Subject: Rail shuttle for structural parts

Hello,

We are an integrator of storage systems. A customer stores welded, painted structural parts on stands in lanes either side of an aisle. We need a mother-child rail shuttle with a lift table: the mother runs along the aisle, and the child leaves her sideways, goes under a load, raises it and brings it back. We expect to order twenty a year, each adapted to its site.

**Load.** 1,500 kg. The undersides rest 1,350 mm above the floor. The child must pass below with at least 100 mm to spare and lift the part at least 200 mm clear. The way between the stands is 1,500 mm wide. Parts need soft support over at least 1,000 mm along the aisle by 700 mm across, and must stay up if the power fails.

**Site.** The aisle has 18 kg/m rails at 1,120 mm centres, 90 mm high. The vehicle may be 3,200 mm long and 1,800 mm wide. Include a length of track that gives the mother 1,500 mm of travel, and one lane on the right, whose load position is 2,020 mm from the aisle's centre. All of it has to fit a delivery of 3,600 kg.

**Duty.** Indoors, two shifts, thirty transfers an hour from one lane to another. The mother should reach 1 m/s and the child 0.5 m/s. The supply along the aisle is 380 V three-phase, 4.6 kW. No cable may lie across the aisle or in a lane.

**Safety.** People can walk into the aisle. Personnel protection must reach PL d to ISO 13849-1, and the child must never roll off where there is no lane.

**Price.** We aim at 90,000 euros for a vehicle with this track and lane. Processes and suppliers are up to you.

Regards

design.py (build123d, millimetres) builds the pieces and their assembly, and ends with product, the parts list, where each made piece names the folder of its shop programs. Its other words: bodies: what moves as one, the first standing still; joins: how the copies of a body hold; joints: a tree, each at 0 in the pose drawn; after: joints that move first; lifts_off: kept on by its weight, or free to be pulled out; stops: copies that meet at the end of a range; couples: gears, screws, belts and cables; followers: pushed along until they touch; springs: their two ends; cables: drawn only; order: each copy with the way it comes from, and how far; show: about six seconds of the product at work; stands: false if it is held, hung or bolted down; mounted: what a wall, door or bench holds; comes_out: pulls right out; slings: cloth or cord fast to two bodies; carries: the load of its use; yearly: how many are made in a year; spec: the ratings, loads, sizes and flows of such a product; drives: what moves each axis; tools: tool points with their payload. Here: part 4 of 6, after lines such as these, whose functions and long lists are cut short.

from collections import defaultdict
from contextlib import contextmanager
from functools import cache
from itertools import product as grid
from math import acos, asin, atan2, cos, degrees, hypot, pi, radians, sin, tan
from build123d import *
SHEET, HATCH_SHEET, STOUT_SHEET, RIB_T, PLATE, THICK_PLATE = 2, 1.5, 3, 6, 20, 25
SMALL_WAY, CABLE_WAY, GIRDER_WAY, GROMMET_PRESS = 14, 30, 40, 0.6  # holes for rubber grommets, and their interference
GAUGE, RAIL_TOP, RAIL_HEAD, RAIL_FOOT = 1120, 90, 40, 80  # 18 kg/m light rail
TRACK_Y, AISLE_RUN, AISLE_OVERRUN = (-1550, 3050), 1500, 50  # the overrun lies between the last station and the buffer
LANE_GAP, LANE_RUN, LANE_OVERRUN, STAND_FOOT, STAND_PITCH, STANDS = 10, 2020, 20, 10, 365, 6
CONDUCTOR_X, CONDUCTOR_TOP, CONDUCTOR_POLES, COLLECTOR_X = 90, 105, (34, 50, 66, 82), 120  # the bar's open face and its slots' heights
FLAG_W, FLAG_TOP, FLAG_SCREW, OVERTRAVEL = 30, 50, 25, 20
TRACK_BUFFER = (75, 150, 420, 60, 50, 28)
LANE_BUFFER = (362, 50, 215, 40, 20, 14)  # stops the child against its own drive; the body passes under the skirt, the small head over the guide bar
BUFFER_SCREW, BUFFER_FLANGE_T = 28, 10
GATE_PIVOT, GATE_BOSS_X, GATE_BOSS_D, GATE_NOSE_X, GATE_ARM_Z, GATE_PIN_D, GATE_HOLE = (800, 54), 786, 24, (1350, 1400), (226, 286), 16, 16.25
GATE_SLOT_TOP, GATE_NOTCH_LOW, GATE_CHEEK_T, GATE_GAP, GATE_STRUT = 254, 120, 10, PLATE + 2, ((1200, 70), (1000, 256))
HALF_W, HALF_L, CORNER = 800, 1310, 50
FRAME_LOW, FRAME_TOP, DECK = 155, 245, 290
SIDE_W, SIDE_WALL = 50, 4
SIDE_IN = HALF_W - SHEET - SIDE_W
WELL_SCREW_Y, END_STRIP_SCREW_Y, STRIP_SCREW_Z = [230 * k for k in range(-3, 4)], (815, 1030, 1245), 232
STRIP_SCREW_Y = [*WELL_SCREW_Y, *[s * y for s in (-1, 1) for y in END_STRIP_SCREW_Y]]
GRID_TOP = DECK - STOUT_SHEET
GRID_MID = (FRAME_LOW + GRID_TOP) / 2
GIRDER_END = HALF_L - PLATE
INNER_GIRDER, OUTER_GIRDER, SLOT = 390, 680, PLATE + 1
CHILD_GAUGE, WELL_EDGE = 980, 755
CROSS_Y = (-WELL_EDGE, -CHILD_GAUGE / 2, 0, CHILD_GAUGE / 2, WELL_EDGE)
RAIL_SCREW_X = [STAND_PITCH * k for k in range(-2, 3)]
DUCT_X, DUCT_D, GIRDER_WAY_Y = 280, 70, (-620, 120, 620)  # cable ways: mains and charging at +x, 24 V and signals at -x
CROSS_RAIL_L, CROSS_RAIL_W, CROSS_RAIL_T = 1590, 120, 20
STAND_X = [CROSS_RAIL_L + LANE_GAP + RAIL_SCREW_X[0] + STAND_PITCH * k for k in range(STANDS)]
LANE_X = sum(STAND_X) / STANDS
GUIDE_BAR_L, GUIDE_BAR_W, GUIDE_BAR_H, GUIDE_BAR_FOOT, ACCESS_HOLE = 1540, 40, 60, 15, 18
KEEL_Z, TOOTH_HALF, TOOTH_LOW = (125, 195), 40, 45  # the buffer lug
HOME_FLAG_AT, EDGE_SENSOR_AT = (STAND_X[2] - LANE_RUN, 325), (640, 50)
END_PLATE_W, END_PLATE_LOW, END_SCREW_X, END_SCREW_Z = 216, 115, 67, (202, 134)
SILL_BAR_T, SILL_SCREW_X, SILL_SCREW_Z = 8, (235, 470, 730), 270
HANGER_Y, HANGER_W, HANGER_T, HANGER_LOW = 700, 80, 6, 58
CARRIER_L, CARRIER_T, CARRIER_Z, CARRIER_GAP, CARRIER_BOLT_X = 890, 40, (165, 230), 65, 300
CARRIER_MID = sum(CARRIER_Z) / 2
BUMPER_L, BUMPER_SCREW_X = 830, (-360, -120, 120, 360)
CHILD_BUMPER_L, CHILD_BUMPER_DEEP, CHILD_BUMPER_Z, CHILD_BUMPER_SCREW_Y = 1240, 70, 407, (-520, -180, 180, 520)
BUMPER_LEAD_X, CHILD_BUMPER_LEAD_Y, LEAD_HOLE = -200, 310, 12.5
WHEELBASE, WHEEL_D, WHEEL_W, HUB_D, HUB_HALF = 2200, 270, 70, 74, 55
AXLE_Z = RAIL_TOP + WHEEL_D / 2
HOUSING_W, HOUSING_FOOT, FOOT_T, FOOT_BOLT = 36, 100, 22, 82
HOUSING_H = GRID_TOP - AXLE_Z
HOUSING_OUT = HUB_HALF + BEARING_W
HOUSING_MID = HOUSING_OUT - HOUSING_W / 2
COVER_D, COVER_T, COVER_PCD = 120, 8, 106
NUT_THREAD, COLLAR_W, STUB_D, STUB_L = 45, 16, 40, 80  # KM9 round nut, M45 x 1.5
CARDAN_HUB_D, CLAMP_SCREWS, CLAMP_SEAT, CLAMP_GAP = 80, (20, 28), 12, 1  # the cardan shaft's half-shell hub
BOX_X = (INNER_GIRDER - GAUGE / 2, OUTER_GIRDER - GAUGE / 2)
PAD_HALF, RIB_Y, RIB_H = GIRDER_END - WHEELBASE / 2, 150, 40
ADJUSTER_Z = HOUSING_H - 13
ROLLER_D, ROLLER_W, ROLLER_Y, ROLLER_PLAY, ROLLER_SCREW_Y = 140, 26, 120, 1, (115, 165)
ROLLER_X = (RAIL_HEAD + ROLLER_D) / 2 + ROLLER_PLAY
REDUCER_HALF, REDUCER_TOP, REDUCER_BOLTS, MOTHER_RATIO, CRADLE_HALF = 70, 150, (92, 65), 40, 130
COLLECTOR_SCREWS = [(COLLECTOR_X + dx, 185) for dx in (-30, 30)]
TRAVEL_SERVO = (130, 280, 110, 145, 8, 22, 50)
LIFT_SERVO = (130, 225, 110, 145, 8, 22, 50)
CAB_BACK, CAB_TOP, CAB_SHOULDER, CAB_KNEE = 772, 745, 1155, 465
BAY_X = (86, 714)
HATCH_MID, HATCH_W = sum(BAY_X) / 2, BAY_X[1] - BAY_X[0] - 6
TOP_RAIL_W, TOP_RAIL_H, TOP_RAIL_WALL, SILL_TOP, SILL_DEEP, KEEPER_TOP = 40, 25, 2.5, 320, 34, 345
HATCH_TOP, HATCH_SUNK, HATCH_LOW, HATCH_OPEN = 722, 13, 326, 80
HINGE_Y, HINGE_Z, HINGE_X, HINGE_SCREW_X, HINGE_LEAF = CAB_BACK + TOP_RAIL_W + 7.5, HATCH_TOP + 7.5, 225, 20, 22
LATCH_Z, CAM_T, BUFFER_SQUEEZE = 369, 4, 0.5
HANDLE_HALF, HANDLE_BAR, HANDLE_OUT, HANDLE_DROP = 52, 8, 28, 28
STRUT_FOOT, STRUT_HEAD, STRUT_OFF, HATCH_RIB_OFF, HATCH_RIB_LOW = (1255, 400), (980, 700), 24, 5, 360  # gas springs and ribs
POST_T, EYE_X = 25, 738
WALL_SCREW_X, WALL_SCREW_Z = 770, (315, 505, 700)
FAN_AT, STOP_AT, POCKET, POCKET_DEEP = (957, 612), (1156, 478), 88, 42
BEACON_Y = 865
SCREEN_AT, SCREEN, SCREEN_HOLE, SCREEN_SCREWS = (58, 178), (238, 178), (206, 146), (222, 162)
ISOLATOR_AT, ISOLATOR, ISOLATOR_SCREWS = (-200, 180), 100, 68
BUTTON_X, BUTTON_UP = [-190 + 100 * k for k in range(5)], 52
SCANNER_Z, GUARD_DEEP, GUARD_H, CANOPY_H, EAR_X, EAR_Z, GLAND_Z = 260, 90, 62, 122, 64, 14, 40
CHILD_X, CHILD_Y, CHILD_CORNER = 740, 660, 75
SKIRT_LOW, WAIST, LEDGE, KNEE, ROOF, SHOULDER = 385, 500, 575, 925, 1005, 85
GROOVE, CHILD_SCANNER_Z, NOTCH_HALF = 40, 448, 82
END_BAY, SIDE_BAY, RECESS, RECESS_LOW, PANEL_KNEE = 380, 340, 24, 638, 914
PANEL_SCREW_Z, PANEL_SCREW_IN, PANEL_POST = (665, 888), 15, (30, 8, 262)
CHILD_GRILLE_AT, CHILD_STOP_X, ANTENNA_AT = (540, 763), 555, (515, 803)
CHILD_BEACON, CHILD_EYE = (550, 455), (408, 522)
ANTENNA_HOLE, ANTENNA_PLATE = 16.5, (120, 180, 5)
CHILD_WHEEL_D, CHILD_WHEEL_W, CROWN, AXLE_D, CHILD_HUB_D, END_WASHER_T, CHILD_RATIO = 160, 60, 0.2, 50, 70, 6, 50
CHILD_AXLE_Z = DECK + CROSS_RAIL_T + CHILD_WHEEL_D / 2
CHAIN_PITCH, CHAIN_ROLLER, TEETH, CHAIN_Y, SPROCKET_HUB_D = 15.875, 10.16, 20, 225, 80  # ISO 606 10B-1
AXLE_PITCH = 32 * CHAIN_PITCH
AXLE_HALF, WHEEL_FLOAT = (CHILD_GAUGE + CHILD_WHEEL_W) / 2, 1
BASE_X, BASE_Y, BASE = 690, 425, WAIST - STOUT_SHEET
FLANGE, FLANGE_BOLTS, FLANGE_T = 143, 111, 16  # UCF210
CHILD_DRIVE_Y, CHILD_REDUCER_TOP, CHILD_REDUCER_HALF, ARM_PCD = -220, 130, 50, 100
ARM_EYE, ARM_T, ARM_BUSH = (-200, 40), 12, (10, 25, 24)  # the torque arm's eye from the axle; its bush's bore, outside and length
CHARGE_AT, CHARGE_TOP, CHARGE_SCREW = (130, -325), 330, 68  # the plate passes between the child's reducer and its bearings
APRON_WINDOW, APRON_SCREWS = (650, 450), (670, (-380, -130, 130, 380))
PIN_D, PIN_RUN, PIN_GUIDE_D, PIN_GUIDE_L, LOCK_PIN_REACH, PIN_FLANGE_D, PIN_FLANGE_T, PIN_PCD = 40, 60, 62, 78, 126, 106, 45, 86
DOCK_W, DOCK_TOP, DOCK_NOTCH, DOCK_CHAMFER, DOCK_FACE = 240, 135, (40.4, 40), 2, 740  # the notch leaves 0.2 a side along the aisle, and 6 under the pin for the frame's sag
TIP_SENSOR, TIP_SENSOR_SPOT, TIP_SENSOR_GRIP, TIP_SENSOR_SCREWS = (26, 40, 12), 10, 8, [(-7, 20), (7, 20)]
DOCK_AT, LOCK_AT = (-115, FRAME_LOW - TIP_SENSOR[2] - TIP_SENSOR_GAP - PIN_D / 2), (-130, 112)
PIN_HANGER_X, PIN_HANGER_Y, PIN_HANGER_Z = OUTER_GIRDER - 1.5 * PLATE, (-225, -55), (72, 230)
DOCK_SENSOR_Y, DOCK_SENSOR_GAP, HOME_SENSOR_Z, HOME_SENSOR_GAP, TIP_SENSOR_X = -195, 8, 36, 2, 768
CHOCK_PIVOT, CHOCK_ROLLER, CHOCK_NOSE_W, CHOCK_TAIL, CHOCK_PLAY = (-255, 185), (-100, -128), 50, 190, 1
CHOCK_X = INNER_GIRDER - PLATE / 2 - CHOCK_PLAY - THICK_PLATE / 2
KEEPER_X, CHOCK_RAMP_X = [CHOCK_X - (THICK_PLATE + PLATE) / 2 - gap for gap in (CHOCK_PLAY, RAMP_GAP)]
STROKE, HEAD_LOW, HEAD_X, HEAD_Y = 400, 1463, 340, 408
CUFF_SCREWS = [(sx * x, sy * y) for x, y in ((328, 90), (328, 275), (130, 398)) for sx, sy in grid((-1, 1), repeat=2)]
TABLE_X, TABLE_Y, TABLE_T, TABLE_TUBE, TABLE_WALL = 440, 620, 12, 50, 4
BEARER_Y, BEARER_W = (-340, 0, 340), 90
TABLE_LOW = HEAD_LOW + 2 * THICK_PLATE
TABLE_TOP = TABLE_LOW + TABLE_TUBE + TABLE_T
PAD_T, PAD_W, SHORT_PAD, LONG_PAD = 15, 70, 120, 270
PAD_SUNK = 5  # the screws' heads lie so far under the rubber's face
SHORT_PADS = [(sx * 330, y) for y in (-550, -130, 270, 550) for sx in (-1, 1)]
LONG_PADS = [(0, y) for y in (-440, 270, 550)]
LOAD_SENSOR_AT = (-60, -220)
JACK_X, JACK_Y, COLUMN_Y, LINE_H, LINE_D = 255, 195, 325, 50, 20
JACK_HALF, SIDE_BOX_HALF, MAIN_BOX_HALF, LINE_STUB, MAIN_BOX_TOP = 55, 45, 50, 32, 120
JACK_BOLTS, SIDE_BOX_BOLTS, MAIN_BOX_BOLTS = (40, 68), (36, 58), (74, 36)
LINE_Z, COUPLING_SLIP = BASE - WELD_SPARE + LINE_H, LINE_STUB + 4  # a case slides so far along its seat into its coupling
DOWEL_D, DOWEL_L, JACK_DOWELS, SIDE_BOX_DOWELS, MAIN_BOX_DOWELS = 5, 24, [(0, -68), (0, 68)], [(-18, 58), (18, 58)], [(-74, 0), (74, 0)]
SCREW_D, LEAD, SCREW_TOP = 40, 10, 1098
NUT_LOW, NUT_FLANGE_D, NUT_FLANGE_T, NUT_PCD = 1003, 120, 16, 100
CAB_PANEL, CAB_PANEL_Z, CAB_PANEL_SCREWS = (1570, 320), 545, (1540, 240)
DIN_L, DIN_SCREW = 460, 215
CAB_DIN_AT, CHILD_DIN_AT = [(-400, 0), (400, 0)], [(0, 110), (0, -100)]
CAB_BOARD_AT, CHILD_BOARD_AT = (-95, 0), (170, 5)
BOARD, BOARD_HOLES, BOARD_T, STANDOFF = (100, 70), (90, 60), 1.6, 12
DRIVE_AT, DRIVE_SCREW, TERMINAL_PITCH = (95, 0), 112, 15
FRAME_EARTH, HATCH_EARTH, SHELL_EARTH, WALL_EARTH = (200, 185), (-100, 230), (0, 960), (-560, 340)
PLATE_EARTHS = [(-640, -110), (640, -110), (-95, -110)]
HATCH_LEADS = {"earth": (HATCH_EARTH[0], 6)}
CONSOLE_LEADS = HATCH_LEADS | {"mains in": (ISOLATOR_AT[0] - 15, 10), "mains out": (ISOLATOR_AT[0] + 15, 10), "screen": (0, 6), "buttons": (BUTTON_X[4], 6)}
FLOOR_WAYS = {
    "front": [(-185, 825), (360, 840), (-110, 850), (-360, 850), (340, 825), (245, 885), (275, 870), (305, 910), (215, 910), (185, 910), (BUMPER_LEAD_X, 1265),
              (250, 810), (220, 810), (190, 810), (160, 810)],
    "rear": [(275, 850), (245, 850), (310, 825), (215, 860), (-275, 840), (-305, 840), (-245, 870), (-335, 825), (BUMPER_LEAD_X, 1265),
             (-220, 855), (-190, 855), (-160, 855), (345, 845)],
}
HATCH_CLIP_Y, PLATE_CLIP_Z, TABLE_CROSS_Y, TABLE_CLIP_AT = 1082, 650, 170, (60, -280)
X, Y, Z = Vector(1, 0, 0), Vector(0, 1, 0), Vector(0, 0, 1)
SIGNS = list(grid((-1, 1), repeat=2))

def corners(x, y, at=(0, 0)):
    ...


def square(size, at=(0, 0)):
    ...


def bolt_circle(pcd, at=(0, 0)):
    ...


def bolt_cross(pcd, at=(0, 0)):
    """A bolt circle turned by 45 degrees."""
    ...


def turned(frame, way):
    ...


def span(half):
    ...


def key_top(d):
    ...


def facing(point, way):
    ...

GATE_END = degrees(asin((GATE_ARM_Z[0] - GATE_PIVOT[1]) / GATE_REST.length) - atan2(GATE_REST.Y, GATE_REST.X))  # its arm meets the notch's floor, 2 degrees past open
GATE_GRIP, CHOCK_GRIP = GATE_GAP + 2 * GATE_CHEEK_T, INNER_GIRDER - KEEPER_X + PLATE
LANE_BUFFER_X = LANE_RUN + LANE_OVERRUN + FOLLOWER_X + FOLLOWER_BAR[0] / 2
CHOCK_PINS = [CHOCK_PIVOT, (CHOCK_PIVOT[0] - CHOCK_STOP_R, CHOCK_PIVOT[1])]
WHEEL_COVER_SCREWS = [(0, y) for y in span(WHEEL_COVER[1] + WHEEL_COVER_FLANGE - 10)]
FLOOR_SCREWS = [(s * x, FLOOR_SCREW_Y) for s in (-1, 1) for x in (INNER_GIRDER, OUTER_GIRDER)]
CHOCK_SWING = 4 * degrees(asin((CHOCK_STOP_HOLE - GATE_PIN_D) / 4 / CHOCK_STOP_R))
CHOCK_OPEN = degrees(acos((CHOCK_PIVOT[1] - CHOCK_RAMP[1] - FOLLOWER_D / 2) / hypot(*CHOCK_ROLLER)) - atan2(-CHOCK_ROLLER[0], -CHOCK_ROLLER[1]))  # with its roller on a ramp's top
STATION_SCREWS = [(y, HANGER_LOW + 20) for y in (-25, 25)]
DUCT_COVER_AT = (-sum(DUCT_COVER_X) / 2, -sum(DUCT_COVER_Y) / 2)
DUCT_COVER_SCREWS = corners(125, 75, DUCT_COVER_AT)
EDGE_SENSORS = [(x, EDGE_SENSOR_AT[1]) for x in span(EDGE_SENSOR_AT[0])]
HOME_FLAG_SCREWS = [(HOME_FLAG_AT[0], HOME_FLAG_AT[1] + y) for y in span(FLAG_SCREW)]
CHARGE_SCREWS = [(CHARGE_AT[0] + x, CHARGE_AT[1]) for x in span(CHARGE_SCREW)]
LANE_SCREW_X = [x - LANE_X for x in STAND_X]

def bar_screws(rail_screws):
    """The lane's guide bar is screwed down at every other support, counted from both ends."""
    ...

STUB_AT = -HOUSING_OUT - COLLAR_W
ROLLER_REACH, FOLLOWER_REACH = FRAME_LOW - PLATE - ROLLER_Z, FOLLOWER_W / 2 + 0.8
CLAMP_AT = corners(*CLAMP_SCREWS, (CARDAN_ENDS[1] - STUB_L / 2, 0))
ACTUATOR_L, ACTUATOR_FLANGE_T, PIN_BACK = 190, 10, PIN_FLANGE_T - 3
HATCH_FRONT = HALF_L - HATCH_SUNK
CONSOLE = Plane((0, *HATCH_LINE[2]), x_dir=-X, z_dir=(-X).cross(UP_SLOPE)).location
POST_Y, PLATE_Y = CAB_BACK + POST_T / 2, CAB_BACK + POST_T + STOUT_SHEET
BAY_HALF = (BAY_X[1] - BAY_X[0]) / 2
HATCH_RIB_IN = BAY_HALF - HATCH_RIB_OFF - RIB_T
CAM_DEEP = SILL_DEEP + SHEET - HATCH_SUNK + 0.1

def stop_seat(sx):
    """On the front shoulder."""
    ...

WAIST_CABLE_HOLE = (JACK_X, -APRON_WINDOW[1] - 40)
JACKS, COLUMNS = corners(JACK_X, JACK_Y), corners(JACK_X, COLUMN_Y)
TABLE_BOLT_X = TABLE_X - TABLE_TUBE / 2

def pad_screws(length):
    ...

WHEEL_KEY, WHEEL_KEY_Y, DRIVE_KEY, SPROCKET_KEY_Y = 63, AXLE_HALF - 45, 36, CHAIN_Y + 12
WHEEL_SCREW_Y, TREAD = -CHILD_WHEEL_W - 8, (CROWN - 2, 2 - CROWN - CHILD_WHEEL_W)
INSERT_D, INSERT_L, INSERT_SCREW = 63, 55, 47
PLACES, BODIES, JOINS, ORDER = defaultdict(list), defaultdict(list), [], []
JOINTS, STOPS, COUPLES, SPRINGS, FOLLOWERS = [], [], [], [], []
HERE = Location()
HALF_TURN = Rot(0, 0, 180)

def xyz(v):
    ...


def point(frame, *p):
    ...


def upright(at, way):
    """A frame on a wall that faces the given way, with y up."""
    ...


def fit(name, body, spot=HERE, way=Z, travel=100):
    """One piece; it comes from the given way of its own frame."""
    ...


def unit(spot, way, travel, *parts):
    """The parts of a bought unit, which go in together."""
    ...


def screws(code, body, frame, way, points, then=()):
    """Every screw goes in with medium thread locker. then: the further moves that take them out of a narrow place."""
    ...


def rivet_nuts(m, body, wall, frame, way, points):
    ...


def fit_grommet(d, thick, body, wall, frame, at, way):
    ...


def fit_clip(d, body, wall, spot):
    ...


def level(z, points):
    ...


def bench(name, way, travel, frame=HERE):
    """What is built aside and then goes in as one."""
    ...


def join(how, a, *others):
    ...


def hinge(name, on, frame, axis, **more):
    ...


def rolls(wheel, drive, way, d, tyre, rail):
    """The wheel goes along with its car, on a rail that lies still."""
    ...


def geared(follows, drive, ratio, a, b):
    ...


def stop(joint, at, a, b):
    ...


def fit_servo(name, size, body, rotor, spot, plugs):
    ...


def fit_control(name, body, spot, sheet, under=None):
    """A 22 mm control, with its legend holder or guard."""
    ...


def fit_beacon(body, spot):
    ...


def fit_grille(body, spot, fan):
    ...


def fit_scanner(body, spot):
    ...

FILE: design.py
def fit_pin(kind, name, on, spot, aside=None):
    """Guide, pin and actuator; where room is tight they come from the side."""
    with bench(f"{name} guide", [Z * 85, aside * 200] if aside else Z, 100, spot):
        join("press", fit("Pin guide", on, spot), fit("Pin bush", on, spot * Pos(0, 0, -PIN_GUIDE_L), -Z, 70))
    fit(kind, name, spot, -Z if aside else Z, 190)
    back = spot * Pos(0, 0, PIN_FLANGE_T)
    case, ram = unit(back, [Z * 25, aside * 200] if aside else Z, 40, ("Actuator", on), ("Actuator rod", name))
    for x, y in bolt_circle(PIN_PCD):
        screws("ISO4762 M8x70", on, back, Z, [(x, y, ACTUATOR_FLANGE_T)], [X * (7 * x)] if aside else ())
    JOINTS.append({"name": name, "type": "slide", "on": on, "moves": name, "at": point(spot, 0, 0, -40), "axis": xyz(turned(spot, -Z)), "range": [0, PIN_RUN], "holds_by": [case, ram]})
    stop(name, 0, ram, case)
    stop(name, PIN_RUN, ram, case)


def fit_plate(name, body, spot, size, rails, rows, board=None, drive=None):
    """An electrical plate, built on the bench: rails with their units, the relay board, a driver or charger."""
    with bench(f"electrics {len(PLACES['Mounting rail']) // 2 + 1}", [Z * 20, Y * 520], 0, spot):
        plate = fit(name, body, spot)
        for at, row in zip(rails, rows):
            rivet_nuts(5, body, plate, spot * Pos(at), Z, [(x, 0, 0) for x in span(DIN_SCREW)])
            rail = fit("Mounting rail", body, spot * Pos(at), Z, 20)
            screws("ISO7380 M5x12", body, spot * Pos(at), Z, [(x, 0, 1) for x in span(DIN_SCREW)])
            for module, x in row:
                held = fit(module, body, spot * Pos(at) * Pos(x, 0, 0), X, DIN_L / 2 - x + 70)
                join("clamp", held, rail)
        if board:
            posts = corners(BOARD_HOLES[0] / 2, BOARD_HOLES[1] / 2, board)
            for at in posts:
                fit("Standoff", body, spot * Pos(at), Z, 10)
            fit("Relay board", body, spot * Pos(*board, STANDOFF), Z, 20)
            screws("ISO4762 M3x6", body, spot, Z, level(STANDOFF + BOARD_T, posts))
        if drive:
            for at in PLATE_EARTHS:
                fit("Earth stud", body, spot * Pos(at), Z, 20)
                fit("Earth nut", body, spot * facing((*at, -STOUT_SHEET), -Z), Z, 10)
            rivet_nuts(5, body, plate, spot * Pos(DRIVE_AT), Z, [(0, y, 0) for y in span(DRIVE_SCREW)])
            fit(drive, body, spot * Pos(DRIVE_AT), Z, 20)
            screws("ISO7380 M5x14", body, spot * Pos(DRIVE_AT), Z, [(0, y, 3) for y in span(DRIVE_SCREW)])
    screws("ISO4762 M6x12", body, spot, Z, level(0, corners(size[0] / 2, size[1] / 2)))
    return plate


def fit_rails(body, frame):
    lane = body == "track"
    along = LANE_SCREW_X if lane else RAIL_SCREW_X
    for y in span(CHILD_GAUGE / 2):
        fit("Lane rail" if lane else "Cross rail", body, frame * Pos(0, y, DECK + CROSS_RAIL_T), Z, 30)
        screws("ISO10642 M8x40", body, frame, Z, [(x, y, DECK + CROSS_RAIL_T) for x in along])
    fit("Lane guide bar" if lane else "Guide bar", body, frame * Pos(0, 0, DECK + GUIDE_BAR_H / 2), Z, 30)
    code, foot, places = ("ISO4762 M8x25", SIDE_WALL, bar_screws(along)) if lane else ("ISO4762 M10x40", GUIDE_BAR_FOOT, along)
    screws(code, body, frame, Z, [(x, 0, DECK + foot) for x in places], [Z * GUIDE_BAR_H])
    flag = Pos(HOME_FLAG_AT[0] + LANE_RUN * lane, HOME_FLAG_AT[1], DECK + FLAG_TOP)
    fit("Station flag", body, flag, Z, 30)
    screws("ISO10642 M8x70", body, flag, Z, [(0, y, 0) for y in span(FLAG_SCREW)])


def fit_buffer(kind, size, on, spot, way, flanged=True):
    """Its own spring drives the plunger out again."""
    name = f"{kind.lower()} {len(PLACES[kind]) + 1}"
    case, plunger = unit(spot, way, 60, (kind, on), (f"{kind} plunger", name))
    if flanged:
        screws("ISO4762 M8x25", on, spot, -Y, [(0, size[2] - BUFFER_FLANGE_T, z) for z in span(BUFFER_SCREW)])
    JOINTS.append({"name": name, "type": "slide", "on": on, "moves": name, "at": point(spot, 0, 0, 0), "axis": xyz(turned(spot, Y)), "range": [0, size[1]], "holds_by": "load"})
    stop(name, size[1], plunger, case)


def fit_clevis_pin(kind, grip, body, spot):
    clevis = fit(kind, body, spot, Z, grip + 13)
    join("snap", fit("Gate clip", body, spot * Pos(0, 0, -grip - 1.825), -X, 25), clevis)
    return clevis


def fit_gate(stands):
    t, middle = "track", Pos(0, DOCK_AT[0], 0)
    gate = fit("Gate", "gate", middle, [X * 115, Z * 380], 0)
    fit_clevis_pin("Gate pin", GATE_GRIP, t, middle * facing((GATE_PIVOT[0], -GATE_GRIP / 2, GATE_PIVOT[1]), -Y))
    (x0, z0), (x1, z1), y = *GATE_STRUT, DOCK_AT[0] - PLATE / 2 - STRUT_OFF
    fit("Short ball stud", t, facing((x0, DOCK_AT[0] - GATE_GRIP / 2, z0), -Y), Z, 10)
    fit("Long ball stud", "gate", facing((x1, DOCK_AT[0] - PLATE / 2, z1), -Y), Z, 10)
    foot, head = Vector(x0, y, z0), Vector(x1, y, z1)
    strut = fit("Gate spring", t, Plane(foot, x_dir=-Y, z_dir=head - foot).location, X, 20)
    SPRINGS.append({"copy": strut, "from": [t, xyz(foot)], "to": ["gate", xyz(head)]})
    hinge("gate", t, middle * Pos(GATE_PIVOT[0], 0, GATE_PIVOT[1]), Y, range=[0, round(GATE_END, 1)])
    stop("gate", 0, gate, stands[0])
    stop("gate", round(GATE_END, 1), gate, stands[1])
    FOLLOWERS.append({"joint": "gate", "between": [gate, "Docking pin-1"], "toward": -1})


def chock_spot(side, opened):
    return Pos(side * CHOCK_X, *CHOCK_PIVOT) * Rot(-opened, 0, 0)


def lay_track():
    t, reach = "track", TOOTH_HALF + AISLE_OVERRUN
    for x in span(GAUGE / 2):
        fit("Floor rail", t, Pos(x, 0, 0))
    for spot in (Pos(0, -reach, TRACK_BUFFER[0]) * HALF_TURN, Pos(0, AISLE_RUN + reach, TRACK_BUFFER[0])):
        fit_buffer("Track buffer", TRACK_BUFFER, t, spot, Z, flanged=False)
    fit("Conductor bar", t, Pos(CONDUCTOR_X, 600, 0))
    for y in span(HANGER_Y):
        fit("Station flag", t, Pos(-OUTER_GIRDER + PLATE / 2, y, FLAG_TOP))
    for y in (-HANGER_W - OVERTRAVEL, AISLE_RUN + HANGER_W + OVERTRAVEL):
        fit("Station flag", t, Pos(OUTER_GIRDER - PLATE / 2, HANGER_Y + y, FLAG_TOP))
    fit("Chock ramp", t, Pos(CHOCK_RAMP_X, point(chock_spot(1, CHOCK_OPEN), 0, *CHOCK_ROLLER)[1], 0))
    with bench("dock", Z, 100):
        stands = []
        for x, kind in zip(STAND_X, ("Dock stand", "Gate stand")):
            foot = fit("Stand foot", t, Pos(x, 0, 0), X)
            stands.append(fit(kind, t, Pos(x, 0, 0)))
            join("weld", stands[-1], foot)
            if kind == "Dock stand":
                cheeks = [fit("Gate cheek", t, Pos(0, DOCK_AT[0] + y, 0), X, 130) for y in span((GATE_GAP + GATE_CHEEK_T) / 2)]
                braces = [fit("Dock brace", t, Pos(0, DOCK_AT[0] + y, 0), -X) for y in span(DOCK_W / 2 - 15)]
                join("weld", stands[0], *braces)
                join("weld", fit("Dock socket", t, Pos(DOCK_FACE, DOCK_AT[0], DOCK_TOP) * Rot(0, 0, -90), -Y), *cheeks, *braces)
        for stand_copy in stands:
            join("weld", stand_copy, *cheeks)
    fit_gate(stands)
    for k, x in enumerate(STAND_X[2:], 3):
        with bench(f"lane stand {k}", Z, 100):
            foot, stand_copy = fit("Stand foot", t, Pos(x, 0, 0)), fit("Lane stand", t, Pos(x, 0, 0))
            join("weld", stand_copy, foot)
            if x == STAND_X[-1]:
                join("weld", fit("Lane stop", t, HERE, X), stand_copy, foot)
    fit_rails(t, Pos(LANE_X, 0, 0))
    fit_buffer("Lane buffer", LANE_BUFFER, t, Pos(LANE_BUFFER_X, 0, LANE_BUFFER[0]) * Rot(0, 0, -90), Z)


ENDS = {"rear": HERE, "front": HALF_TURN}
HANGERS = [*[Pos(-OUTER_GIRDER - PLATE / 2, y, 0) for y in span(HANGER_Y)], Pos(OUTER_GIRDER + PLATE / 2, HANGER_Y, 0) * HALF_TURN]  # two for the stations, one for overtravel
WHEELS = {(sx, sy): Pos(sx * GAUGE / 2, sy * WHEELBASE / 2, AXLE_Z) * (HERE if sx > 0 else HALF_TURN) for sx, sy in SIGNS}


def weld_mother_frame():
    m = "mother"
    inner = {s: fit("Inner girder", m, Pos(s * INNER_GIRDER, 0, 0)) for s in (-1, 1)}
    outer = {s: fit("Outer girder", m, Pos(s * OUTER_GIRDER, 0, 0)) for s in (-1, 1)}
    girders = [*inner.values(), *outer.values()]
    crosses = [fit("Cross plate" if y else "Middle plate", m, Pos(0, y, 0), Z, 140) for y in CROSS_Y]
    for cross in crosses:
        join("weld", cross, *girders)
    join("weld", fit("Buffer lug", m, HERE, -Z), *crosses[1:4])
    bridge = fit("Socket bridge", m, Pos(LOCK_AT[0], 0, GRID_TOP))
    join("weld", bridge, *crosses[2:4], fit("Lock socket", m, Pos(*LOCK_AT, GRID_TOP)))
    for spot in HANGERS:
        join("weld", outer[1 if spot.position.X > 0 else -1], fit("Sensor hanger", m, spot, -X))
    for s in (1, -1):
        join("weld", outer[s], fit("Pin hanger", m, Pos(s * (PIN_HANGER_X + PLATE / 2), 0, 0), X * -s))
        join("weld", fit("Chock rib", m, Pos(s * (INNER_GIRDER + OUTER_GIRDER) / 2, DOCK_AT[0], GRID_TOP)), inner[s], outer[s])
        join("weld", fit("Chock keeper", m, Pos(s * KEEPER_X, 0, 0), -Z), *crosses[1:3])
    pads = {}
    for (sx, sy), wheel in WHEELS.items():
        ribs = [fit("Adjuster rib", m, wheel * Pos(0, y, 0)) for y in span(RIB_Y)]
        for rib in ribs:
            join("weld", rib, inner[sx], outer[sx])
        pads[sx, sy] = fit("Wheel pad", m, wheel * Pos(0, 0, HOUSING_H))
        join("weld", pads[sx, sy], inner[sx], outer[sx], *ribs)
    join("weld", fit("Drive cradle", m, Pos(0, WHEELBASE / 2, GRID_TOP)), pads[-1, 1], pads[1, 1])
    tubes = {s: fit("Docking tube" if s > 0 else "Side tube", m, Pos(s * (SIDE_IN + SIDE_W / 2), 0, (FRAME_LOW + FRAME_TOP) / 2), X * s) for s in (-1, 1)}
    for side in tubes.values():
        join("weld", side, *crosses)
    for sy, end in zip((1, -1), ENDS.values()):
        member = fit("End member", m, end * Pos(0, HALF_L, 0), Y)
        join("weld", member, *girders, fit("Sill bar", m, end * Pos(0, HALF_L - SHEET, 0)), fit("Bumper hood", m, end * Pos(0, HALF_L, FRAME_TOP), Y))
        for sx in (-1, 1):
            turn = Rot(0, 0, degrees(atan2(sy, sx)) - 45)
            join("weld", fit("Frame corner", m, Pos(sx * (HALF_W - CORNER), sy * (HALF_L - CORNER), 0) * turn, Z, 120), member, tubes[sx])
            join("weld", fit("Post", m, Pos(0, sy * POST_Y, 0) * (HERE if sx > 0 else HALF_TURN)), tubes[sx], outer[sx])


def build_wheel_set(wheel, body, driven):
    def bearing(s):
        seat = wheel * upright((s * HOUSING_OUT, 0, 0), X * s)
        with bench(f"wheel bearing {len(PLACES['Bearing housing']) + 1}", X, 230, wheel):
            fit("Bearing housing", "mother", seat)
            unit(seat, Z, 40, ("Bearing outer", "mother"), ("Bearing inner", body))
            fit("Bearing cover", "mother", seat, Z, 20)
            screws("ISO4762 M6x20", "mother", seat, Z, level(COVER_T, bolt_circle(COVER_PCD)))

    fit("Drive shaft" if driven else "Idle shaft", body, wheel)
    bearing(-1)
    fit("Wheel key", body, wheel, Z, 20)
    tyre = fit("Mother wheel", body, wheel, X, 170)
    bearing(1)
    fit("Round nut", body, wheel * upright((HOUSING_OUT, 0, 0), X), Z, 25)
    if driven:
        fit("Stub key", body, wheel * Pos(STUB_AT - STUB_L / 2, 0, 0), Z, 20)
    return tyre


def fit_docking_pin(name, side):
    """With its three safe sensors."""
    m, spot = "mother", Plane((side * PIN_HANGER_X, *DOCK_AT), x_dir=Z * side, z_dir=X * -side).location
    under = Pos(side * TIP_SENSOR_X, DOCK_AT[0], FRAME_LOW)
    fit("Dock sensor", m, spot * Pos(0, DOCK_SENSOR_Y - DOCK_AT[0], 0), Z, 90)
    fit_pin("Docking pin", name, m, spot, X * -side)
    fit("Home sensor", m, spot * facing((0, PIN_FLANGE_D / 2, HOME_SENSOR_Z), Y), Z, 40)
    fit("Tip sensor", m, under, -Z, 20)
    screws("ISO7380 M4x12", m, under, -Z, level(-TIP_SENSOR_GRIP, TIP_SENSOR_SCREWS))


def fit_chock(name, side, ramp=None):
    """It stands open only on a lane's ramp."""
    m, opened, wheel = "mother", CHOCK_OPEN if ramp else 0, f"{name} roller"
    spot, ends = chock_spot(side, opened), [round(a - opened, 1) for a in (0, CHOCK_SWING)]
    chock = fit("Chock", name, spot, Z, 260)
    _, stop_pin = [fit_clevis_pin("Chock pin", CHOCK_GRIP, m, facing((side * (KEEPER_X - PLATE / 2), *at), X * -side)) for at in CHOCK_PINS]
    seat = spot * facing((-side * THICK_PLATE / 2, *CHOCK_ROLLER), X * side)
    _, roller = unit(seat, -Z, 30, ("Chock roller stud", name), ("Chock roller", wheel))
    hinge(name, m, spot, -X, range=ends)
    hinge(wheel, name, seat * Pos(0, 0, -FOLLOWER_REACH), Z)
    for at in ends:
        stop(name, at, chock, stop_pin)
    if ramp:
        FOLLOWERS.append({"joint": name, "between": [roller, ramp], "toward": -1})


def build_mother_chassis():
    m, axle = "mother", Pos(0, WHEELBASE / 2, AXLE_Z)
    with bench("mother frame", Z, 0):
        weld_mother_frame()
    for y, plate in zip(CROSS_Y, ("Cross plate-1", "Cross plate-2", "Middle plate-1", "Cross plate-3", "Cross plate-4")):
        for x in span(DUCT_X):
            fit_grommet(DUCT_D, PLATE, m, plate, HERE, (x, y + PLATE / 2, GRID_MID), Y)
    for k, s in enumerate((-1, 1), 1):
        for y in GIRDER_WAY_Y:
            fit_grommet(GIRDER_WAY, PLATE, m, f"Inner girder-{k}", HERE, (s * (INNER_GIRDER - PLATE / 2), y, GRID_MID), X * -s)
    for k, end in enumerate(ENDS.values(), 1):
        fit_grommet(CABLE_WAY, PLATE, m, f"End member-{k}", end, (BUMPER_LEAD_X, GIRDER_END, CARRIER_MID), -Y)
    for s in (-1, 1):
        middle = Pos(s * (HALF_W - SHEET / 2), 0, 0)
        fit("Well strip", m, middle, X * s, 20)
        for end in ENDS.values():
            fit("End strip", m, middle * end, turned(end, X * s), 20)
        screws("ISO7380 M4x6", m, HERE, X * s, [(s * HALF_W, y, STRIP_SCREW_Z) for y in STRIP_SCREW_Y])
    for name, end in ENDS.items():
        carrier = end * Pos(0, HALF_L + CARRIER_GAP, CARRIER_MID)
        for x in span(CARRIER_BOLT_X):
            fit("Bumper spacer", m, end * upright((x, HALF_L, CARRIER_MID), Y), Z, 100)
        with bench(f"{name} bumper", Y, 60, end):
            fit("Bumper carrier", m, carrier)
            fit("Mother bumper", m, carrier * Pos(0, CARRIER_T, 0), Y, 40)
            screws("ISO4762 M6x50", m, carrier, -Y, [(x, 0, 0) for x in BUMPER_SCREW_X])
        screws("ISO4762 M12x110", m, end, -Y, [(x, GIRDER_END, CARRIER_MID) for x in span(CARRIER_BOLT_X)])
    for s in (1, -1):
        fit("Earth stud", m, upright((FRAME_EARTH[0], s * (WELL_EDGE + PLATE / 2), FRAME_EARTH[1]), Y * s), Z, 20)
    fit("Pin sensor", m, facing((*LOCK_AT, GRID_TOP - PLATE), -Z), Z, 50)
    for spot in HANGERS:
        fit("Station sensor", m, spot, -Z, 60)
        screws("ISO4762 M5x45", m, spot, X, [(40, *p) for p in STATION_SCREWS])
    fit_docking_pin("docking pin", 1)
    fit_docking_pin("left docking pin", -1)
    fit_chock("right chock", 1, "Chock ramp-1")
    fit_chock("left chock", -1)
    _, hub, output = unit(axle, -Z, 220, ("Mother reducer", m), ("Mother reducer input", "mother rotor"), ("Mother reducer output", "drive axle"))
    screws("ISO4762 M12x40", m, axle, Z, level(HOUSING_H + PLATE, corners(*REDUCER_BOLTS)))
    for sx in (-1, 1):
        side = axle * (HERE if sx > 0 else HALF_TURN)
        fit("Cardan shaft", "drive axle", side, [X * (STUB_L + 2), Z * -150], 0)
        with bench(f"driven wheel {sx}", -Z, 260):
            tyre = build_wheel_set(WHEELS[sx, 1], "drive axle", True)
        screws("ISO4762 M12x45", m, WHEELS[sx, 1], -Z, level(HOUSING_H - FOOT_T, corners(HOUSING_MID, FOOT_BOLT)))
        join("clamp", fit("Cardan cap", "drive axle", side, -Z, 80), f"Drive shaft-{len(PLACES['Drive shaft'])}")
        screws("ISO4762 M8x30", "drive axle", side, -Z, level(-CLAMP_SEAT, CLAMP_AT))
    hinge("drive axle", m, axle, X)
    rolls("drive axle", "mother travel", Y, WHEEL_D, tyre, "Floor rail-2")
    fit_servo("Travel servo", TRAVEL_SERVO, m, "mother rotor", axle * Pos(0, 0, REDUCER_TOP), -90)
    geared("mother rotor", "drive axle", MOTHER_RATIO, hub, output)
    for k, (sx, name) in enumerate(((-1, "left idler"), (1, "right idler"))):
        with bench(name, -Z, 260):
            tyre = build_wheel_set(WHEELS[sx, -1], name, False)
        screws("ISO4762 M12x45", m, WHEELS[sx, -1], -Z, level(HOUSING_H - FOOT_T, corners(HOUSING_MID, FOOT_BOLT)))
        hinge(name, m, WHEELS[sx, -1], X)
        rolls(name, "mother travel", Y, WHEEL_D, tyre, f"Floor rail-{k + 1}")
    for wheel in WHEELS.values():
        pad_top = wheel * Pos(0, 0, HOUSING_H + THICK_PLATE)
        fit("Wheel cover", m, pad_top, Z, 60)
        screws("ISO7380 M6x12", m, pad_top, Z, level(SHEET, WHEEL_COVER_SCREWS))
        for x, s in grid(span(HOUSING_MID), (-1, 1)):
            with bench(f"adjuster {len(PLACES['Lock nut']) + 1}", Y * s, 72, wheel):
                fit("Lock nut", m, wheel * facing((x, s * (RIB_Y + PLATE / 2), ADJUSTER_Z), Y * s))
                screws("ISO4017 M12x70", m, wheel, Y * s, [(x, s * (HOUSING_FOOT + 70), ADJUSTER_Z)])
    for sy in (-1, 1):
        under = WHEELS[1, sy] * Pos(0, 0, FRAME_LOW - PLATE - AXLE_Z)
        fit("Roller plate", m, under * Pos(0, 0, PLATE / 2) * Rot(0 if sy > 0 else 180, 0, 0), Z * -sy, 120)
        screws("ISO4762 M10x45", m, under, -Z, [(x, sy * y, 0) for x, y in grid(BOX_X, ROLLER_SCREW_Y)])
        for x in span(ROLLER_X):
            spot, name = under * Pos(x, sy * ROLLER_Y, 0), f"guide roller {len(PLACES['Guide roller']) + 1}"
            unit(spot, -Z, 50, ("Guide roller stud", m), ("Guide roller", name))
            hinge(name, m, spot * Pos(0, 0, -ROLLER_REACH), Z)


def build_hatch(name, bay, console, rail):
    m, latch = "mother", f"{name} latch"
    axis, lock = bay * Pos(0, HINGE_Y, HINGE_Z), bay * upright((0, HATCH_FRONT, LATCH_Z), Y)
    desk, leads = bay * CONSOLE, (CONSOLE_LEADS if console else HATCH_LEADS).values()
    hinge_screws = [x + dx for x in span(HINGE_X) for dx in span(HINGE_SCREW_X)]
    rivet_nuts(5, m, rail, bay, Y, [(x, CAB_BACK + TOP_RAIL_W, CAB_TOP - TOP_RAIL_H / 2 + 5) for x in hinge_screws])
    join("glue", rail, fit("Hatch seal", m, bay, Y, 540))
    with bench(name, Y, 540, bay):
        skin = fit("Control hatch" if console else "Hatch", name, bay)
        bar = fit("Hinge bar", name, bay * Pos(0, HINGE_Y + HINGE_LEAF, HATCH_TOP - HATCH_SHEET), -Z, 40)
        join("weld", skin, bar, fit("Welded earth stud", name, desk * Pos(*HATCH_EARTH, -HATCH_SHEET) * Rot(180, 0, 90), Z, 30))
        for s in (-1, 1):
            join("weld", fit("Hatch rib", name, bay * Pos(s * (HATCH_RIB_IN + RIB_T / 2), 0, 0), X * s, 20), skin, bar)
        for s in (-1, 1):
            fit("Short ball stud", name, bay * facing((s * HATCH_RIB_IN, *STRUT_HEAD), X * -s), Z, 10)
        for x, d in leads:
            fit_clip(d, name, skin, bay * Pos(-x, HATCH_CLIP_Y, HATCH_TOP - HATCH_SHEET) * Rot(0, 180, 0))
        for x in span(HINGE_X):
            leaves = unit(axis * Pos(x, 0, 0), Z, 30, ("Fixed leaf", m), ("Moving leaf", name))
            screws("ISO7380 M5x10", name, axis, Z, [(x + dx, HINGE_LEAF, -4.5) for dx in span(HINGE_SCREW_X)])
        barrel = unit(lock, Z, 40, ("Latch body", name), ("Latch spindle", latch))
        fit("Ring nut", name, lock * Pos(0, 0, -HATCH_SHEET - 6), -Z, 30)
        fit("Handle", name, lock, Z, 30)
        screws("ISO7380 M4x10", name, lock, -Z, [(x, 0, -HATCH_SHEET) for x in span(HANDLE_HALF)])
        if console:
            join("glue", *unit(desk * Pos(SCREEN_AT), Z, 50, ("Screen case", name), ("Screen glass", name)))
            fit("Isolator", name, desk * Pos(ISOLATOR_AT), Z, 80)
            screws("ISO7380 M4x10", name, desk, -Z, level(-HATCH_SHEET, corners(SCREEN_SCREWS[0] / 2, SCREEN_SCREWS[1] / 2, SCREEN_AT) + square(ISOLATOR_SCREWS, ISOLATOR_AT)))
            for control, x in zip(("Yellow lamp", "Green button", "Red button", "Selector", "Red lamp"), BUTTON_X):
                fit_control(control, name, desk * Pos(x, BUTTON_UP), HATCH_SHEET, "Legend holder")
    screws("ISO7380 M5x14", m, bay, Y, [(x, HINGE_Y - 4.5, CAB_TOP - TOP_RAIL_H / 2 + 5) for x in hinge_screws])
    fit("Latch cam", latch, lock * Pos(0, 0, -CAM_DEEP), -Z, 20)
    screws("ISO7380 M5x10", latch, lock, -Z, [(0, 0, -CAM_DEEP - CAM_T)])
    for s in (-1, 1):
        fit("Long ball stud", m, bay * facing((s * BAY_HALF, *STRUT_FOOT), X * -s), Z, 10)
        foot, head = [Vector(s * (BAY_HALF - STRUT_OFF), *p) for p in (STRUT_FOOT, STRUT_HEAD)]
        strut = fit("Gas spring", m, bay * Plane(foot, x_dir=X * -s, z_dir=head - foot).location, X, 20)
        SPRINGS.append({"copy": strut, "from": [m, point(bay, *foot)], "to": [name, point(bay, *head)]})
    hinge(name, m, axis, X, range=[0, HATCH_OPEN], after={latch: 90})
    hinge(latch, name, lock, Z, holds_by=barrel)
    stop(name, HATCH_OPEN, *leaves[::-1])  # the gas springs reach their full length here too, and take most of the stop's load
    return skin


def build_cabinet(name, end):
    m, front = "mother", name == "front"
    rows = [[("Breaker", -150), ("Power supply", -50), ("Terminal block", 90)], [("Safety controller", -50), ("Controller", 90)]] if front else [
        [("Mains contactor", -20), ("Terminal block", 90), ("Safety relay", 170)], [("Radio", -140), ("Remote inputs", 0)]]
    with bench(f"{name} floor", Z, 500):
        floor = fit(f"{name.capitalize()} floor", m, end)
        for at in FLOOR_WAYS[name]:
            fit_grommet(SMALL_WAY, STOUT_SHEET, m, floor, end, (*at, DECK), Z)
    screws("ISO7380 M6x12", m, end, Z, level(DECK, FLOOR_SCREWS))
    plate = fit_plate("Cabinet plate", m, end * upright((0, PLATE_Y, CAB_PANEL_Z), Y), CAB_PANEL_SCREWS, CAB_DIN_AT, rows,
                      None if front else CAB_BOARD_AT, "Charger" if front else "Mother driver")
    for s in (1, -1):
        for x, d in (CONSOLE_LEADS if front and s < 0 else HATCH_LEADS).values():
            fit_clip(d, m, plate, end * upright((s * HATCH_MID - x, PLATE_Y, PLATE_CLIP_Z), Y))
    with bench(f"{name} cabinet", Z, 560):
        mullion, sills, rails = fit("Mullion", m, end), {}, {}
        join("weld", mullion, fit("Welded earth stud", m, end * Pos(*SHELL_EARTH, CAB_TOP - SHEET) * Rot(180, 0, 90), Z, 30))
        join("weld", mullion, *[fit("Cabinet rib", m, end * Pos(s * (BAY_X[0] - RIB_T / 2), 0, 0), X * s, 20) for s in (1, -1)])
        for s, kind in ((1, "Fan"), (-1, "Vent")):
            rails[s] = fit("Top rail", m, end * Pos(s * HATCH_MID, CAB_BACK + TOP_RAIL_W / 2, CAB_TOP - TOP_RAIL_H / 2), X * s, 20)
            sills[s] = fit(f"{kind} sill", m, end, X * s, 20)
            join("weld", mullion, rails[s], sills[s])
            wall = end * upright((s * (HALF_W - SHEET), *STOP_AT), X * s)
            with bench(f"{name} {kind.lower()} cheek", X * s, 100, end):
                side = fit(f"{kind} cheek", m, end)
                join("weld", side, fit(f"{kind} cheek edge", m, end, Y + Z, 40), fit("Stop pocket", m, wall, -Z, 100), fit("Cabinet rib", m, end * Pos(s * (BAY_X[1] + RIB_T / 2), 0, 0), X * -s, 20))
            join("weld", side, rails[s], sills[s])
        fit_grommet(SMALL_WAY, STOUT_SHEET, m, mullion, end, (0, HALF_L - SHEET, SCANNER_Z + GLAND_Z), -Y)
        fit_grille(m, end * upright((HALF_W, *FAN_AT), X), True)
        if front:
            fit_beacon(m, end * Pos(0, BEACON_Y, CAB_TOP))
        else:
            fit("Roof antenna", m, end * Pos(0, BEACON_Y, CAB_TOP), Z, 30)
            fit("Ring nut", m, end * Pos(0, BEACON_Y, CAB_TOP - SHEET - 6), -Z, 20)
        for s in (1, -1):
            fit_control("Stop button", m, end * upright((s * (HALF_W - POCKET_DEEP), *STOP_AT), X * s), SHEET)
            bay, hatch_name = end * Pos(s * HATCH_MID, 0, 0), f"{name} {'right' if (s > 0) != front else 'left'} hatch"
            for x in span(250):
                buffer = fit("Hatch buffer", m, bay * Pos(x, HATCH_FRONT - 8, SILL_TOP), Z, 30)
                join("glue", buffer, sills[s])
            stop(hatch_name, 0, build_hatch(hatch_name, bay, front and s < 0, rails[s]), buffer)
    screws("ISO7380 M6x12", m, end, Y, [(s * x, HALF_L, SILL_SCREW_Z) for s in (-1, 1) for x in SILL_SCREW_X])
    with bench(f"{name} back wall", [Z * 8, Y * -40, Z * 480], 0, end):
        join("weld", fit("Back wall", m, end * Pos(0, CAB_BACK, 0)), fit("Welded earth stud", m, end * upright((WALL_EARTH[0], CAB_BACK, WALL_EARTH[1]), Y), Z, 30))
    screws("ISO7380 M6x12", m, end, -Y, [(x, CAB_BACK - SHEET, z) for x, z in grid(span(WALL_SCREW_X), WALL_SCREW_Z)])
    for x in span(EYE_X):
        fit("Eye bolt", m, end * Pos(x, POST_Y, CAB_TOP) * Rot(0, 0, -36 if front and x > 0 else 90), Z, 40)
    fit_scanner(m, end * Pos(0, HALF_L, SCANNER_Z))

def build_mother():
    m = "mother"
    with bench("mother chassis", Z, 300):
        build_mother_chassis()
    fit("Collector", m, Pos(COLLECTOR_X, WELL_EDGE + PLATE / 2, 0), [Y * 25, X * 30, Z * 300], 0)
    screws("ISO4762 M8x20", m, HERE, Y, [(x, WELL_EDGE + PLATE / 2 + 6, z) for x, z in COLLECTOR_SCREWS])
    for name, end in ENDS.items():
        for x in span(GAUGE / 2):
            spot = end * Pos(x, HALF_L, 0)
            fit("Claw", m, spot, Y, (TRACK_Y[1] if name == "rear" else -TRACK_Y[0]) - HALF_L + 40)
            fit("End plate", m, spot, Y, 40)
            screws("ISO10642 M10x35", m, spot, Y, [(dx, PLATE, z) for dx, z in grid(span(END_SCREW_X), END_SCREW_Z)])
    with bench("rear deck", Z, 520):
        rivet_nuts(8, m, fit("Rear deck", m), HERE, Z, level(DECK, HOME_FLAG_SCREWS))
        for at in EDGE_SENSORS:
            fit("Edge sensor", m, facing((*at, GRID_TOP), -Z), Z, 20)
            fit("Sensor nut", m, Pos(*at, DECK), Z, 10)
    with bench("front deck", Z, 520):
        front = fit("Front deck", m)
        rivet_nuts(5, m, front, HERE, Z, level(DECK, CHARGE_SCREWS + DUCT_COVER_SCREWS))
        fit_grommet(CABLE_WAY, STOUT_SHEET, m, front, HERE, (*CHARGE_AT, GRID_TOP), -Z)
    screws("ISO7380 M8x20", m, HERE, Z, level(DECK, grid(RAIL_SCREW_X[1:4], span(WELL_EDGE))))
    fit_rails(m, HERE)
    fit("Duct cover", m, Pos(*DUCT_COVER_AT, DECK), Z, 30)
    screws("ISO7380 M5x12", m, HERE, Z, level(DECK + HATCH_SHEET, DUCT_COVER_SCREWS))
    fit("Charging plate", m, Pos(*CHARGE_AT, DECK), Z, 30)
    screws("ISO7380 M5x16", m, HERE, Z, level(DECK + 5, CHARGE_SCREWS))
    for name, end in ENDS.items():
        build_cabinet(name, end)


ARM = Pos(AXLE_PITCH, CHILD_DRIVE_Y + CHILD_REDUCER_HALF, CHILD_AXLE_Z)
ARM_LUG = ARM * Pos(ARM_EYE[0], (ARM_T - ARM_BUSH[2]) / 2, ARM_EYE[1])


def build_axle(name, x):
    c, spot, along = "child", Pos(x, 0, CHILD_AXLE_Z), Rot(0, 0, 90)
    parts = {}
    with bench(name, -Z, 240):
        fit({"child drive axle": "Drive axle"}.get(name, name.capitalize()), name, spot)
        if x >= 0:
            fit("Sprocket key", name, spot * Pos(0, SPROCKET_KEY_Y, 0) * along, Z, 20)
            parts["sprocket"] = fit("Sprocket", name, spot * Pos(0, CHAIN_Y, 0), Y, 300)
            screws("ISO4026 M8x12", name, spot, Z, [(0, CHAIN_Y + 19, key_top(AXLE_D) + 12)])
        if x > 0:
            fit("Axle key", name, spot * Pos(0, CHILD_DRIVE_Y, 0) * along, Z, 20)
            with bench("child reducer", -Y, 390):
                _, parts["hub"], parts["output"] = unit(spot * Pos(0, CHILD_DRIVE_Y, 0), Z, 0, ("Child reducer", c), ("Child reducer input", "child rotor"), ("Child reducer output", name))
                join("press", fit("Torque arm", c, ARM, Y, 30), fit("Arm bush", c, ARM * facing((ARM_EYE[0], ARM_T / 2, ARM_EYE[1]), Y), Z, 30))
                screws("ISO4762 M8x25", c, ARM, Y, [(dx, ARM_T, dz) for dx, dz in bolt_circle(ARM_PCD)])
        for side in (HALF_TURN, HERE):
            end = spot * side
            unit(end * upright((0, BASE_Y, 0), -Y), -Z, 160, ("Flange bearing", c), ("Bearing insert", name))
            screws("ISO4026 M8x8", name, end, -Z, [(0, BASE_Y - INSERT_SCREW, -AXLE_D / 2 - 8)])
            fit("Axle key", name, end * Pos(0, WHEEL_KEY_Y, 0) * along, Z, 20)
            tyre = fit("Child wheel", name, end * Pos(0, AXLE_HALF, 0), Y, 110)
            screws("ISO4026 M8x8", name, end, X, [(AXLE_D / 2 + 8, AXLE_HALF + WHEEL_SCREW_Y, 0)])
            fit("End washer", name, end * upright((0, AXLE_HALF, 0), Y), Z, 20)
            screws("ISO4762 M10x25", name, end, Y, [(0, AXLE_HALF + END_WASHER_T, 0)])
    for side in (HALF_TURN, HERE):
        for height in span(-FLANGE_BOLTS / 2):
            screws("ISO4762 M14x35", c, spot * side * upright((0, BASE_Y, 0), -Y), Z, [(dx, height, FLANGE_T) for dx in span(FLANGE_BOLTS / 2)], [Z * 26, Y * -160] if height > 0 else [Y * -60])
    hinge(name, c, spot, Y)
    if x:
        rolls(name, "child travel", X, CHILD_WHEEL_D, tyre, "Cross rail-2")
    return parts


def bolt_down(spot, code, bolts, dowels):
    """A case is lined up with its neighbour and bolted. Then two holes are drilled and reamed through its foot and the base plate together, and dowels keep it there."""
    screws(code, "child", spot, Z, level(12 - LINE_H, corners(*bolts)))
    for at in dowels:
        join("press", "Base plate-1", fit("Dowel", "child", spot * Pos(*at, -LINE_H - DOWEL_L / 2), Z, DOWEL_L))


JACK_PARTS = {1: ("Jack", "Jack input", "Ball screw", "Ball nut"), -1: ("Counter jack", "Counter jack input", "Counter screw", "Counter nut")}


def build_lift_drive():
    """Case by case, from the middle outward. Both line shafts turn the same way, so the jacks at -x, which face the other way, are of the other hand."""
    c, line, slip = "child", Pos(0, 0, LINE_Z), COUPLING_SLIP
    _, hub, cross = unit(line, Z, 620, ("Main box", c), ("Main box input", "lift rotor"), ("Main box output", "cross shaft"))
    bolt_down(line, "ISO4762 M8x25", MAIN_BOX_BOLTS, MAIN_BOX_DOWELS)
    hinge("cross shaft", c, line, Y)
    for k, side in enumerate((HERE, HALF_TURN), 1):
        shaft, box = f"line shaft {k}", line * side * Pos(0, JACK_Y, 0)
        fit("Short coupling", "cross shaft", line * side, [Y * slip, Z * 500], 0)
        _, pinion_copy, output = unit(box, [Y * slip, Z * 500], 0, ("Side box", c), ("Side box input", "cross shaft"), ("Side box output", shaft))
        bolt_down(box, "ISO4762 M8x25", SIDE_BOX_BOLTS, SIDE_BOX_DOWELS)
        hinge(shaft, c, Pos(box.position), X)
        for sx, hand in ((1, HERE), (-1, HALF_TURN)):
            screw, branch = f"screw {2 * k - (sx > 0)}", Pos(box.position) * hand
            jack = branch * Pos(JACK_X, 0, 0)
            fit("Long coupling", shaft, branch, [X * slip, Z * 500], 0)
            _, worm, spindle, ball_nut = unit(jack, [X * slip, Z * 620], 0, *zip(JACK_PARTS[sx], (c, shaft, screw, "table")))
            bolt_down(jack, "ISO4762 M10x30", JACK_BOLTS, JACK_DOWELS)
            hinge(screw, c, jack, Z)
            geared(screw, "lift", -360 / LEAD, spindle, ball_nut)
            geared(shaft, screw, 2, worm, spindle)
        geared("cross shaft", shaft, 2, pinion_copy, output)
    fit_servo("Lift servo", LIFT_SERVO, c, "lift rotor", line * Pos(0, 0, MAIN_BOX_TOP), 0)
    geared("lift rotor", "cross shaft", 4, hub, cross)


def build_apron():
    c = "child"
    with bench("apron", Z, 640):
        waist = fit("Waist ring", c, Pos(0, 0, WAIST))
        halves = {part: [fit(part, c, side, way, 130) for side in ENDS.values()] for part, way in (("Skirt", -Z), ("Neck", Z))}
        for a, b in halves.values():
            join("weld", waist, a, b)
            join("weld", a, b)
        join("weld", fit("Ledge ring", c, Pos(0, 0, LEDGE)), *halves["Neck"])
        fit_grommet(CABLE_WAY, STOUT_SHEET, c, waist, HERE, (*WAIST_CABLE_HOLE, WAIST), Z)
        for side, skirt, neck in zip(ENDS.values(), *halves.values()):
            rivet_nuts(6, c, neck, side, X, [(CHILD_X - GROOVE, y, CHILD_SCANNER_Z + EAR_Z) for y in span(EAR_X)])
            fit_grommet(SMALL_WAY, STOUT_SHEET, c, neck, side, (CHILD_X - GROOVE - STOUT_SHEET, 0, CHILD_SCANNER_Z + GLAND_Z), -X)
            fit_grommet(SMALL_WAY, STOUT_SHEET, c, skirt, side, (CHILD_X - STOUT_SHEET, CHILD_BUMPER_LEAD_Y, CHILD_BUMPER_Z), -X)
            face = side * Pos(CHILD_X, 0, CHILD_BUMPER_Z) * Rot(0, 0, -90)
            fit("Child bumper", c, face, Y, 50)
            screws("ISO4762 M6x12", c, face, -Y, [(x, -STOUT_SHEET, 0) for x in CHILD_BUMPER_SCREW_Y])
    screws("ISO4762 M8x20", c, HERE, Z, level(WAIST, grid(span(APRON_SCREWS[0]), APRON_SCREWS[1])))
    for side in ENDS.values():
        fit_scanner(c, side * Pos(CHILD_X - GROOVE, 0, CHILD_SCANNER_Z) * Rot(0, 0, -90))


HOOD_FACES = [(Rot(0, 0, 90 * k), "End" if k % 2 else "Side", *((CHILD_X, END_BAY) if k % 2 else (CHILD_Y, SIDE_BAY))) for k in range(4)]


def build_hood():
    c = "child"
    with bench("hood", Z, 900):
        walls = {(sx, sy): fit("Antenna corner" if sx == sy else "Plain corner", c, HERE if sy < 0 else HALF_TURN, Z, 500) for sx, sy in SIGNS}
        for face, kind, half, bay in HOOD_FACES:
            sill_copy = fit(f"{kind} sill", c, face, Y, 60)
            for s in (-1, 1):
                at = point(face, s * bay, half, 0)
                wall, rib = walls[(at[0] > 0) * 2 - 1, (at[1] > 0) * 2 - 1], fit(f"{kind} rib", c, face * Pos(s * (bay + SHEET / 2), 0, 0), -Y, 60)
                join("weld", wall, sill_copy, rib)
                join("weld", rib, fit("Panel post", c, face * Pos(s * (bay - PANEL_SCREW_IN), half - RECESS - SHEET, RECESS_LOW), -Y, 40))
        feet = {s: upright((s * CHILD_X, s * ANTENNA_AT[0], ANTENNA_AT[1]), X * s) for s in (-1, 1)}
        for s, foot in feet.items():
            join("weld", walls[s, s], fit("Antenna plate", c, foot * Pos(0, 0, -SHEET), -Z, 20))
        shoulders = [fit(f"{'Front' if sy < 0 else 'Rear'} {'left' if sx < 0 else 'right'} shoulder", c, HERE, Z, 100) for sx, sy in SIGNS]
        for wall, top in zip(walls.values(), shoulders):
            join("weld", wall, top)
        join("weld", fit("Roof", c, HERE, Z, 50), *shoulders)
        for sx, sy in SIGNS:
            fit_grille(c, upright((sx * CHILD_GRILLE_AT[0], sy * CHILD_Y, CHILD_GRILLE_AT[1]), Y * sy), sy < 0)
        for s, foot in feet.items():
            fit_control("Stop button", c, stop_seat(s), SHEET, "Stop guard")
            fit_beacon(c, Pos(s * CHILD_BEACON[0], -s * CHILD_BEACON[1], ROOF))
            fit("Antenna", c, foot, Z, 30)
            fit("Antenna nut", c, foot * Pos(0, 0, -SHEET - ANTENNA_PLATE[2] - 8), -Z, 15)
    for at in corners(*CHILD_EYE):
        fit("Eye bolt", c, Pos(*at, ROOF) * Rot(0, 0, 0 if at[0] > 0 else -25), Z, 40)
    for face, kind, half, bay in HOOD_FACES:
        fit(f"{kind} panel", c, face, Y, 200)
        screws("ISO7380 M6x12", c, face, Y, [(x, half - RECESS, z) for x, z in grid(span(bay - PANEL_SCREW_IN), PANEL_SCREW_Z)])


def build_table():
    t = "table"
    with bench("head frame", Z, 60):  # shims between it and the lift tubes share the load among the four jacks; they are not drawn
        head = fit("Head plate", t, Pos(0, 0, HEAD_LOW))
        bearers = [fit("Bearer", t, Pos(0, y, HEAD_LOW + THICK_PLATE) * (HALF_TURN if y < 0 else HERE)) for y in BEARER_Y]
        join("weld", head, *bearers)
    screws("ISO4762 M16x80", t, HERE, Z, level(TABLE_LOW, COLUMNS))
    screws("ISO4762 M8x35", t, HERE, Z, level(HEAD_LOW + THICK_PLATE, [p for jack in JACKS for p in bolt_cross(NUT_PCD, jack)]))
    screws("ISO4762 M6x35", t, HERE, Z, level(HEAD_LOW + THICK_PLATE, CUFF_SCREWS))
    # Now the lift is run right down, where columns and tubes line themselves up, and the screws at their heads are drawn tight;
    # then those of the guides, through the driver holes in head plate and bearers. The tubes' feet are tight already.
    with bench("table top", Z, 60):
        mid = TABLE_LOW + TABLE_TUBE / 2
        sides = [fit("Table side", t, Pos(x, 0, mid)) for x in span(TABLE_BOLT_X)]
        crosses = [fit("Table cross", t, Pos(0, y, mid)) for y in (*span(TABLE_Y - TABLE_TUBE / 2), *span(TABLE_CROSS_Y))]
        for side, x in zip(sides, span(TABLE_BOLT_X)):
            join("weld", side, *crosses, *[fit("Table cap", t, Pos(x, s * (TABLE_Y - STOUT_SHEET / 2), mid), Y * s, 20) for s in (-1, 1)])
        join("weld", fit("Table plate", t, Pos(0, 0, TABLE_TOP)), *sides, *crosses)
        for side, x in zip(sides, span(TABLE_BOLT_X)):
            rivet_nuts(8, t, side, HERE, -Z, [(x, y + dy, TABLE_LOW) for y in BEARER_Y for dy in span(25)])
        fit("Load sensor", t, facing((*LOAD_SENSOR_AT, TABLE_TOP - TABLE_T), -Z), Z, 60)
        fit_clip(6, t, crosses[2], upright((LOAD_SENSOR_AT[0], -TABLE_CROSS_Y - TABLE_TUBE / 2, TABLE_LOW + 12), -Y))
        for name, spots, length in (("Short pad", SHORT_PADS, SHORT_PAD), ("Long pad", LONG_PADS, LONG_PAD)):
            for at in spots:
                fit(name, t, Pos(*at, TABLE_TOP + PAD_T), Z, 20)
            screws("ISO10642 M6x20", t, HERE, Z, [(x + dx, y, TABLE_TOP + PAD_T - PAD_SUNK) for x, y in spots for dx, _ in pad_screws(length)])
    screws("ISO4762 M8x40", t, HERE, -Z, level(HEAD_LOW + THICK_PLATE, [p for y in BEARER_Y for p in corners(TABLE_BOLT_X, 25, (0, y))]))
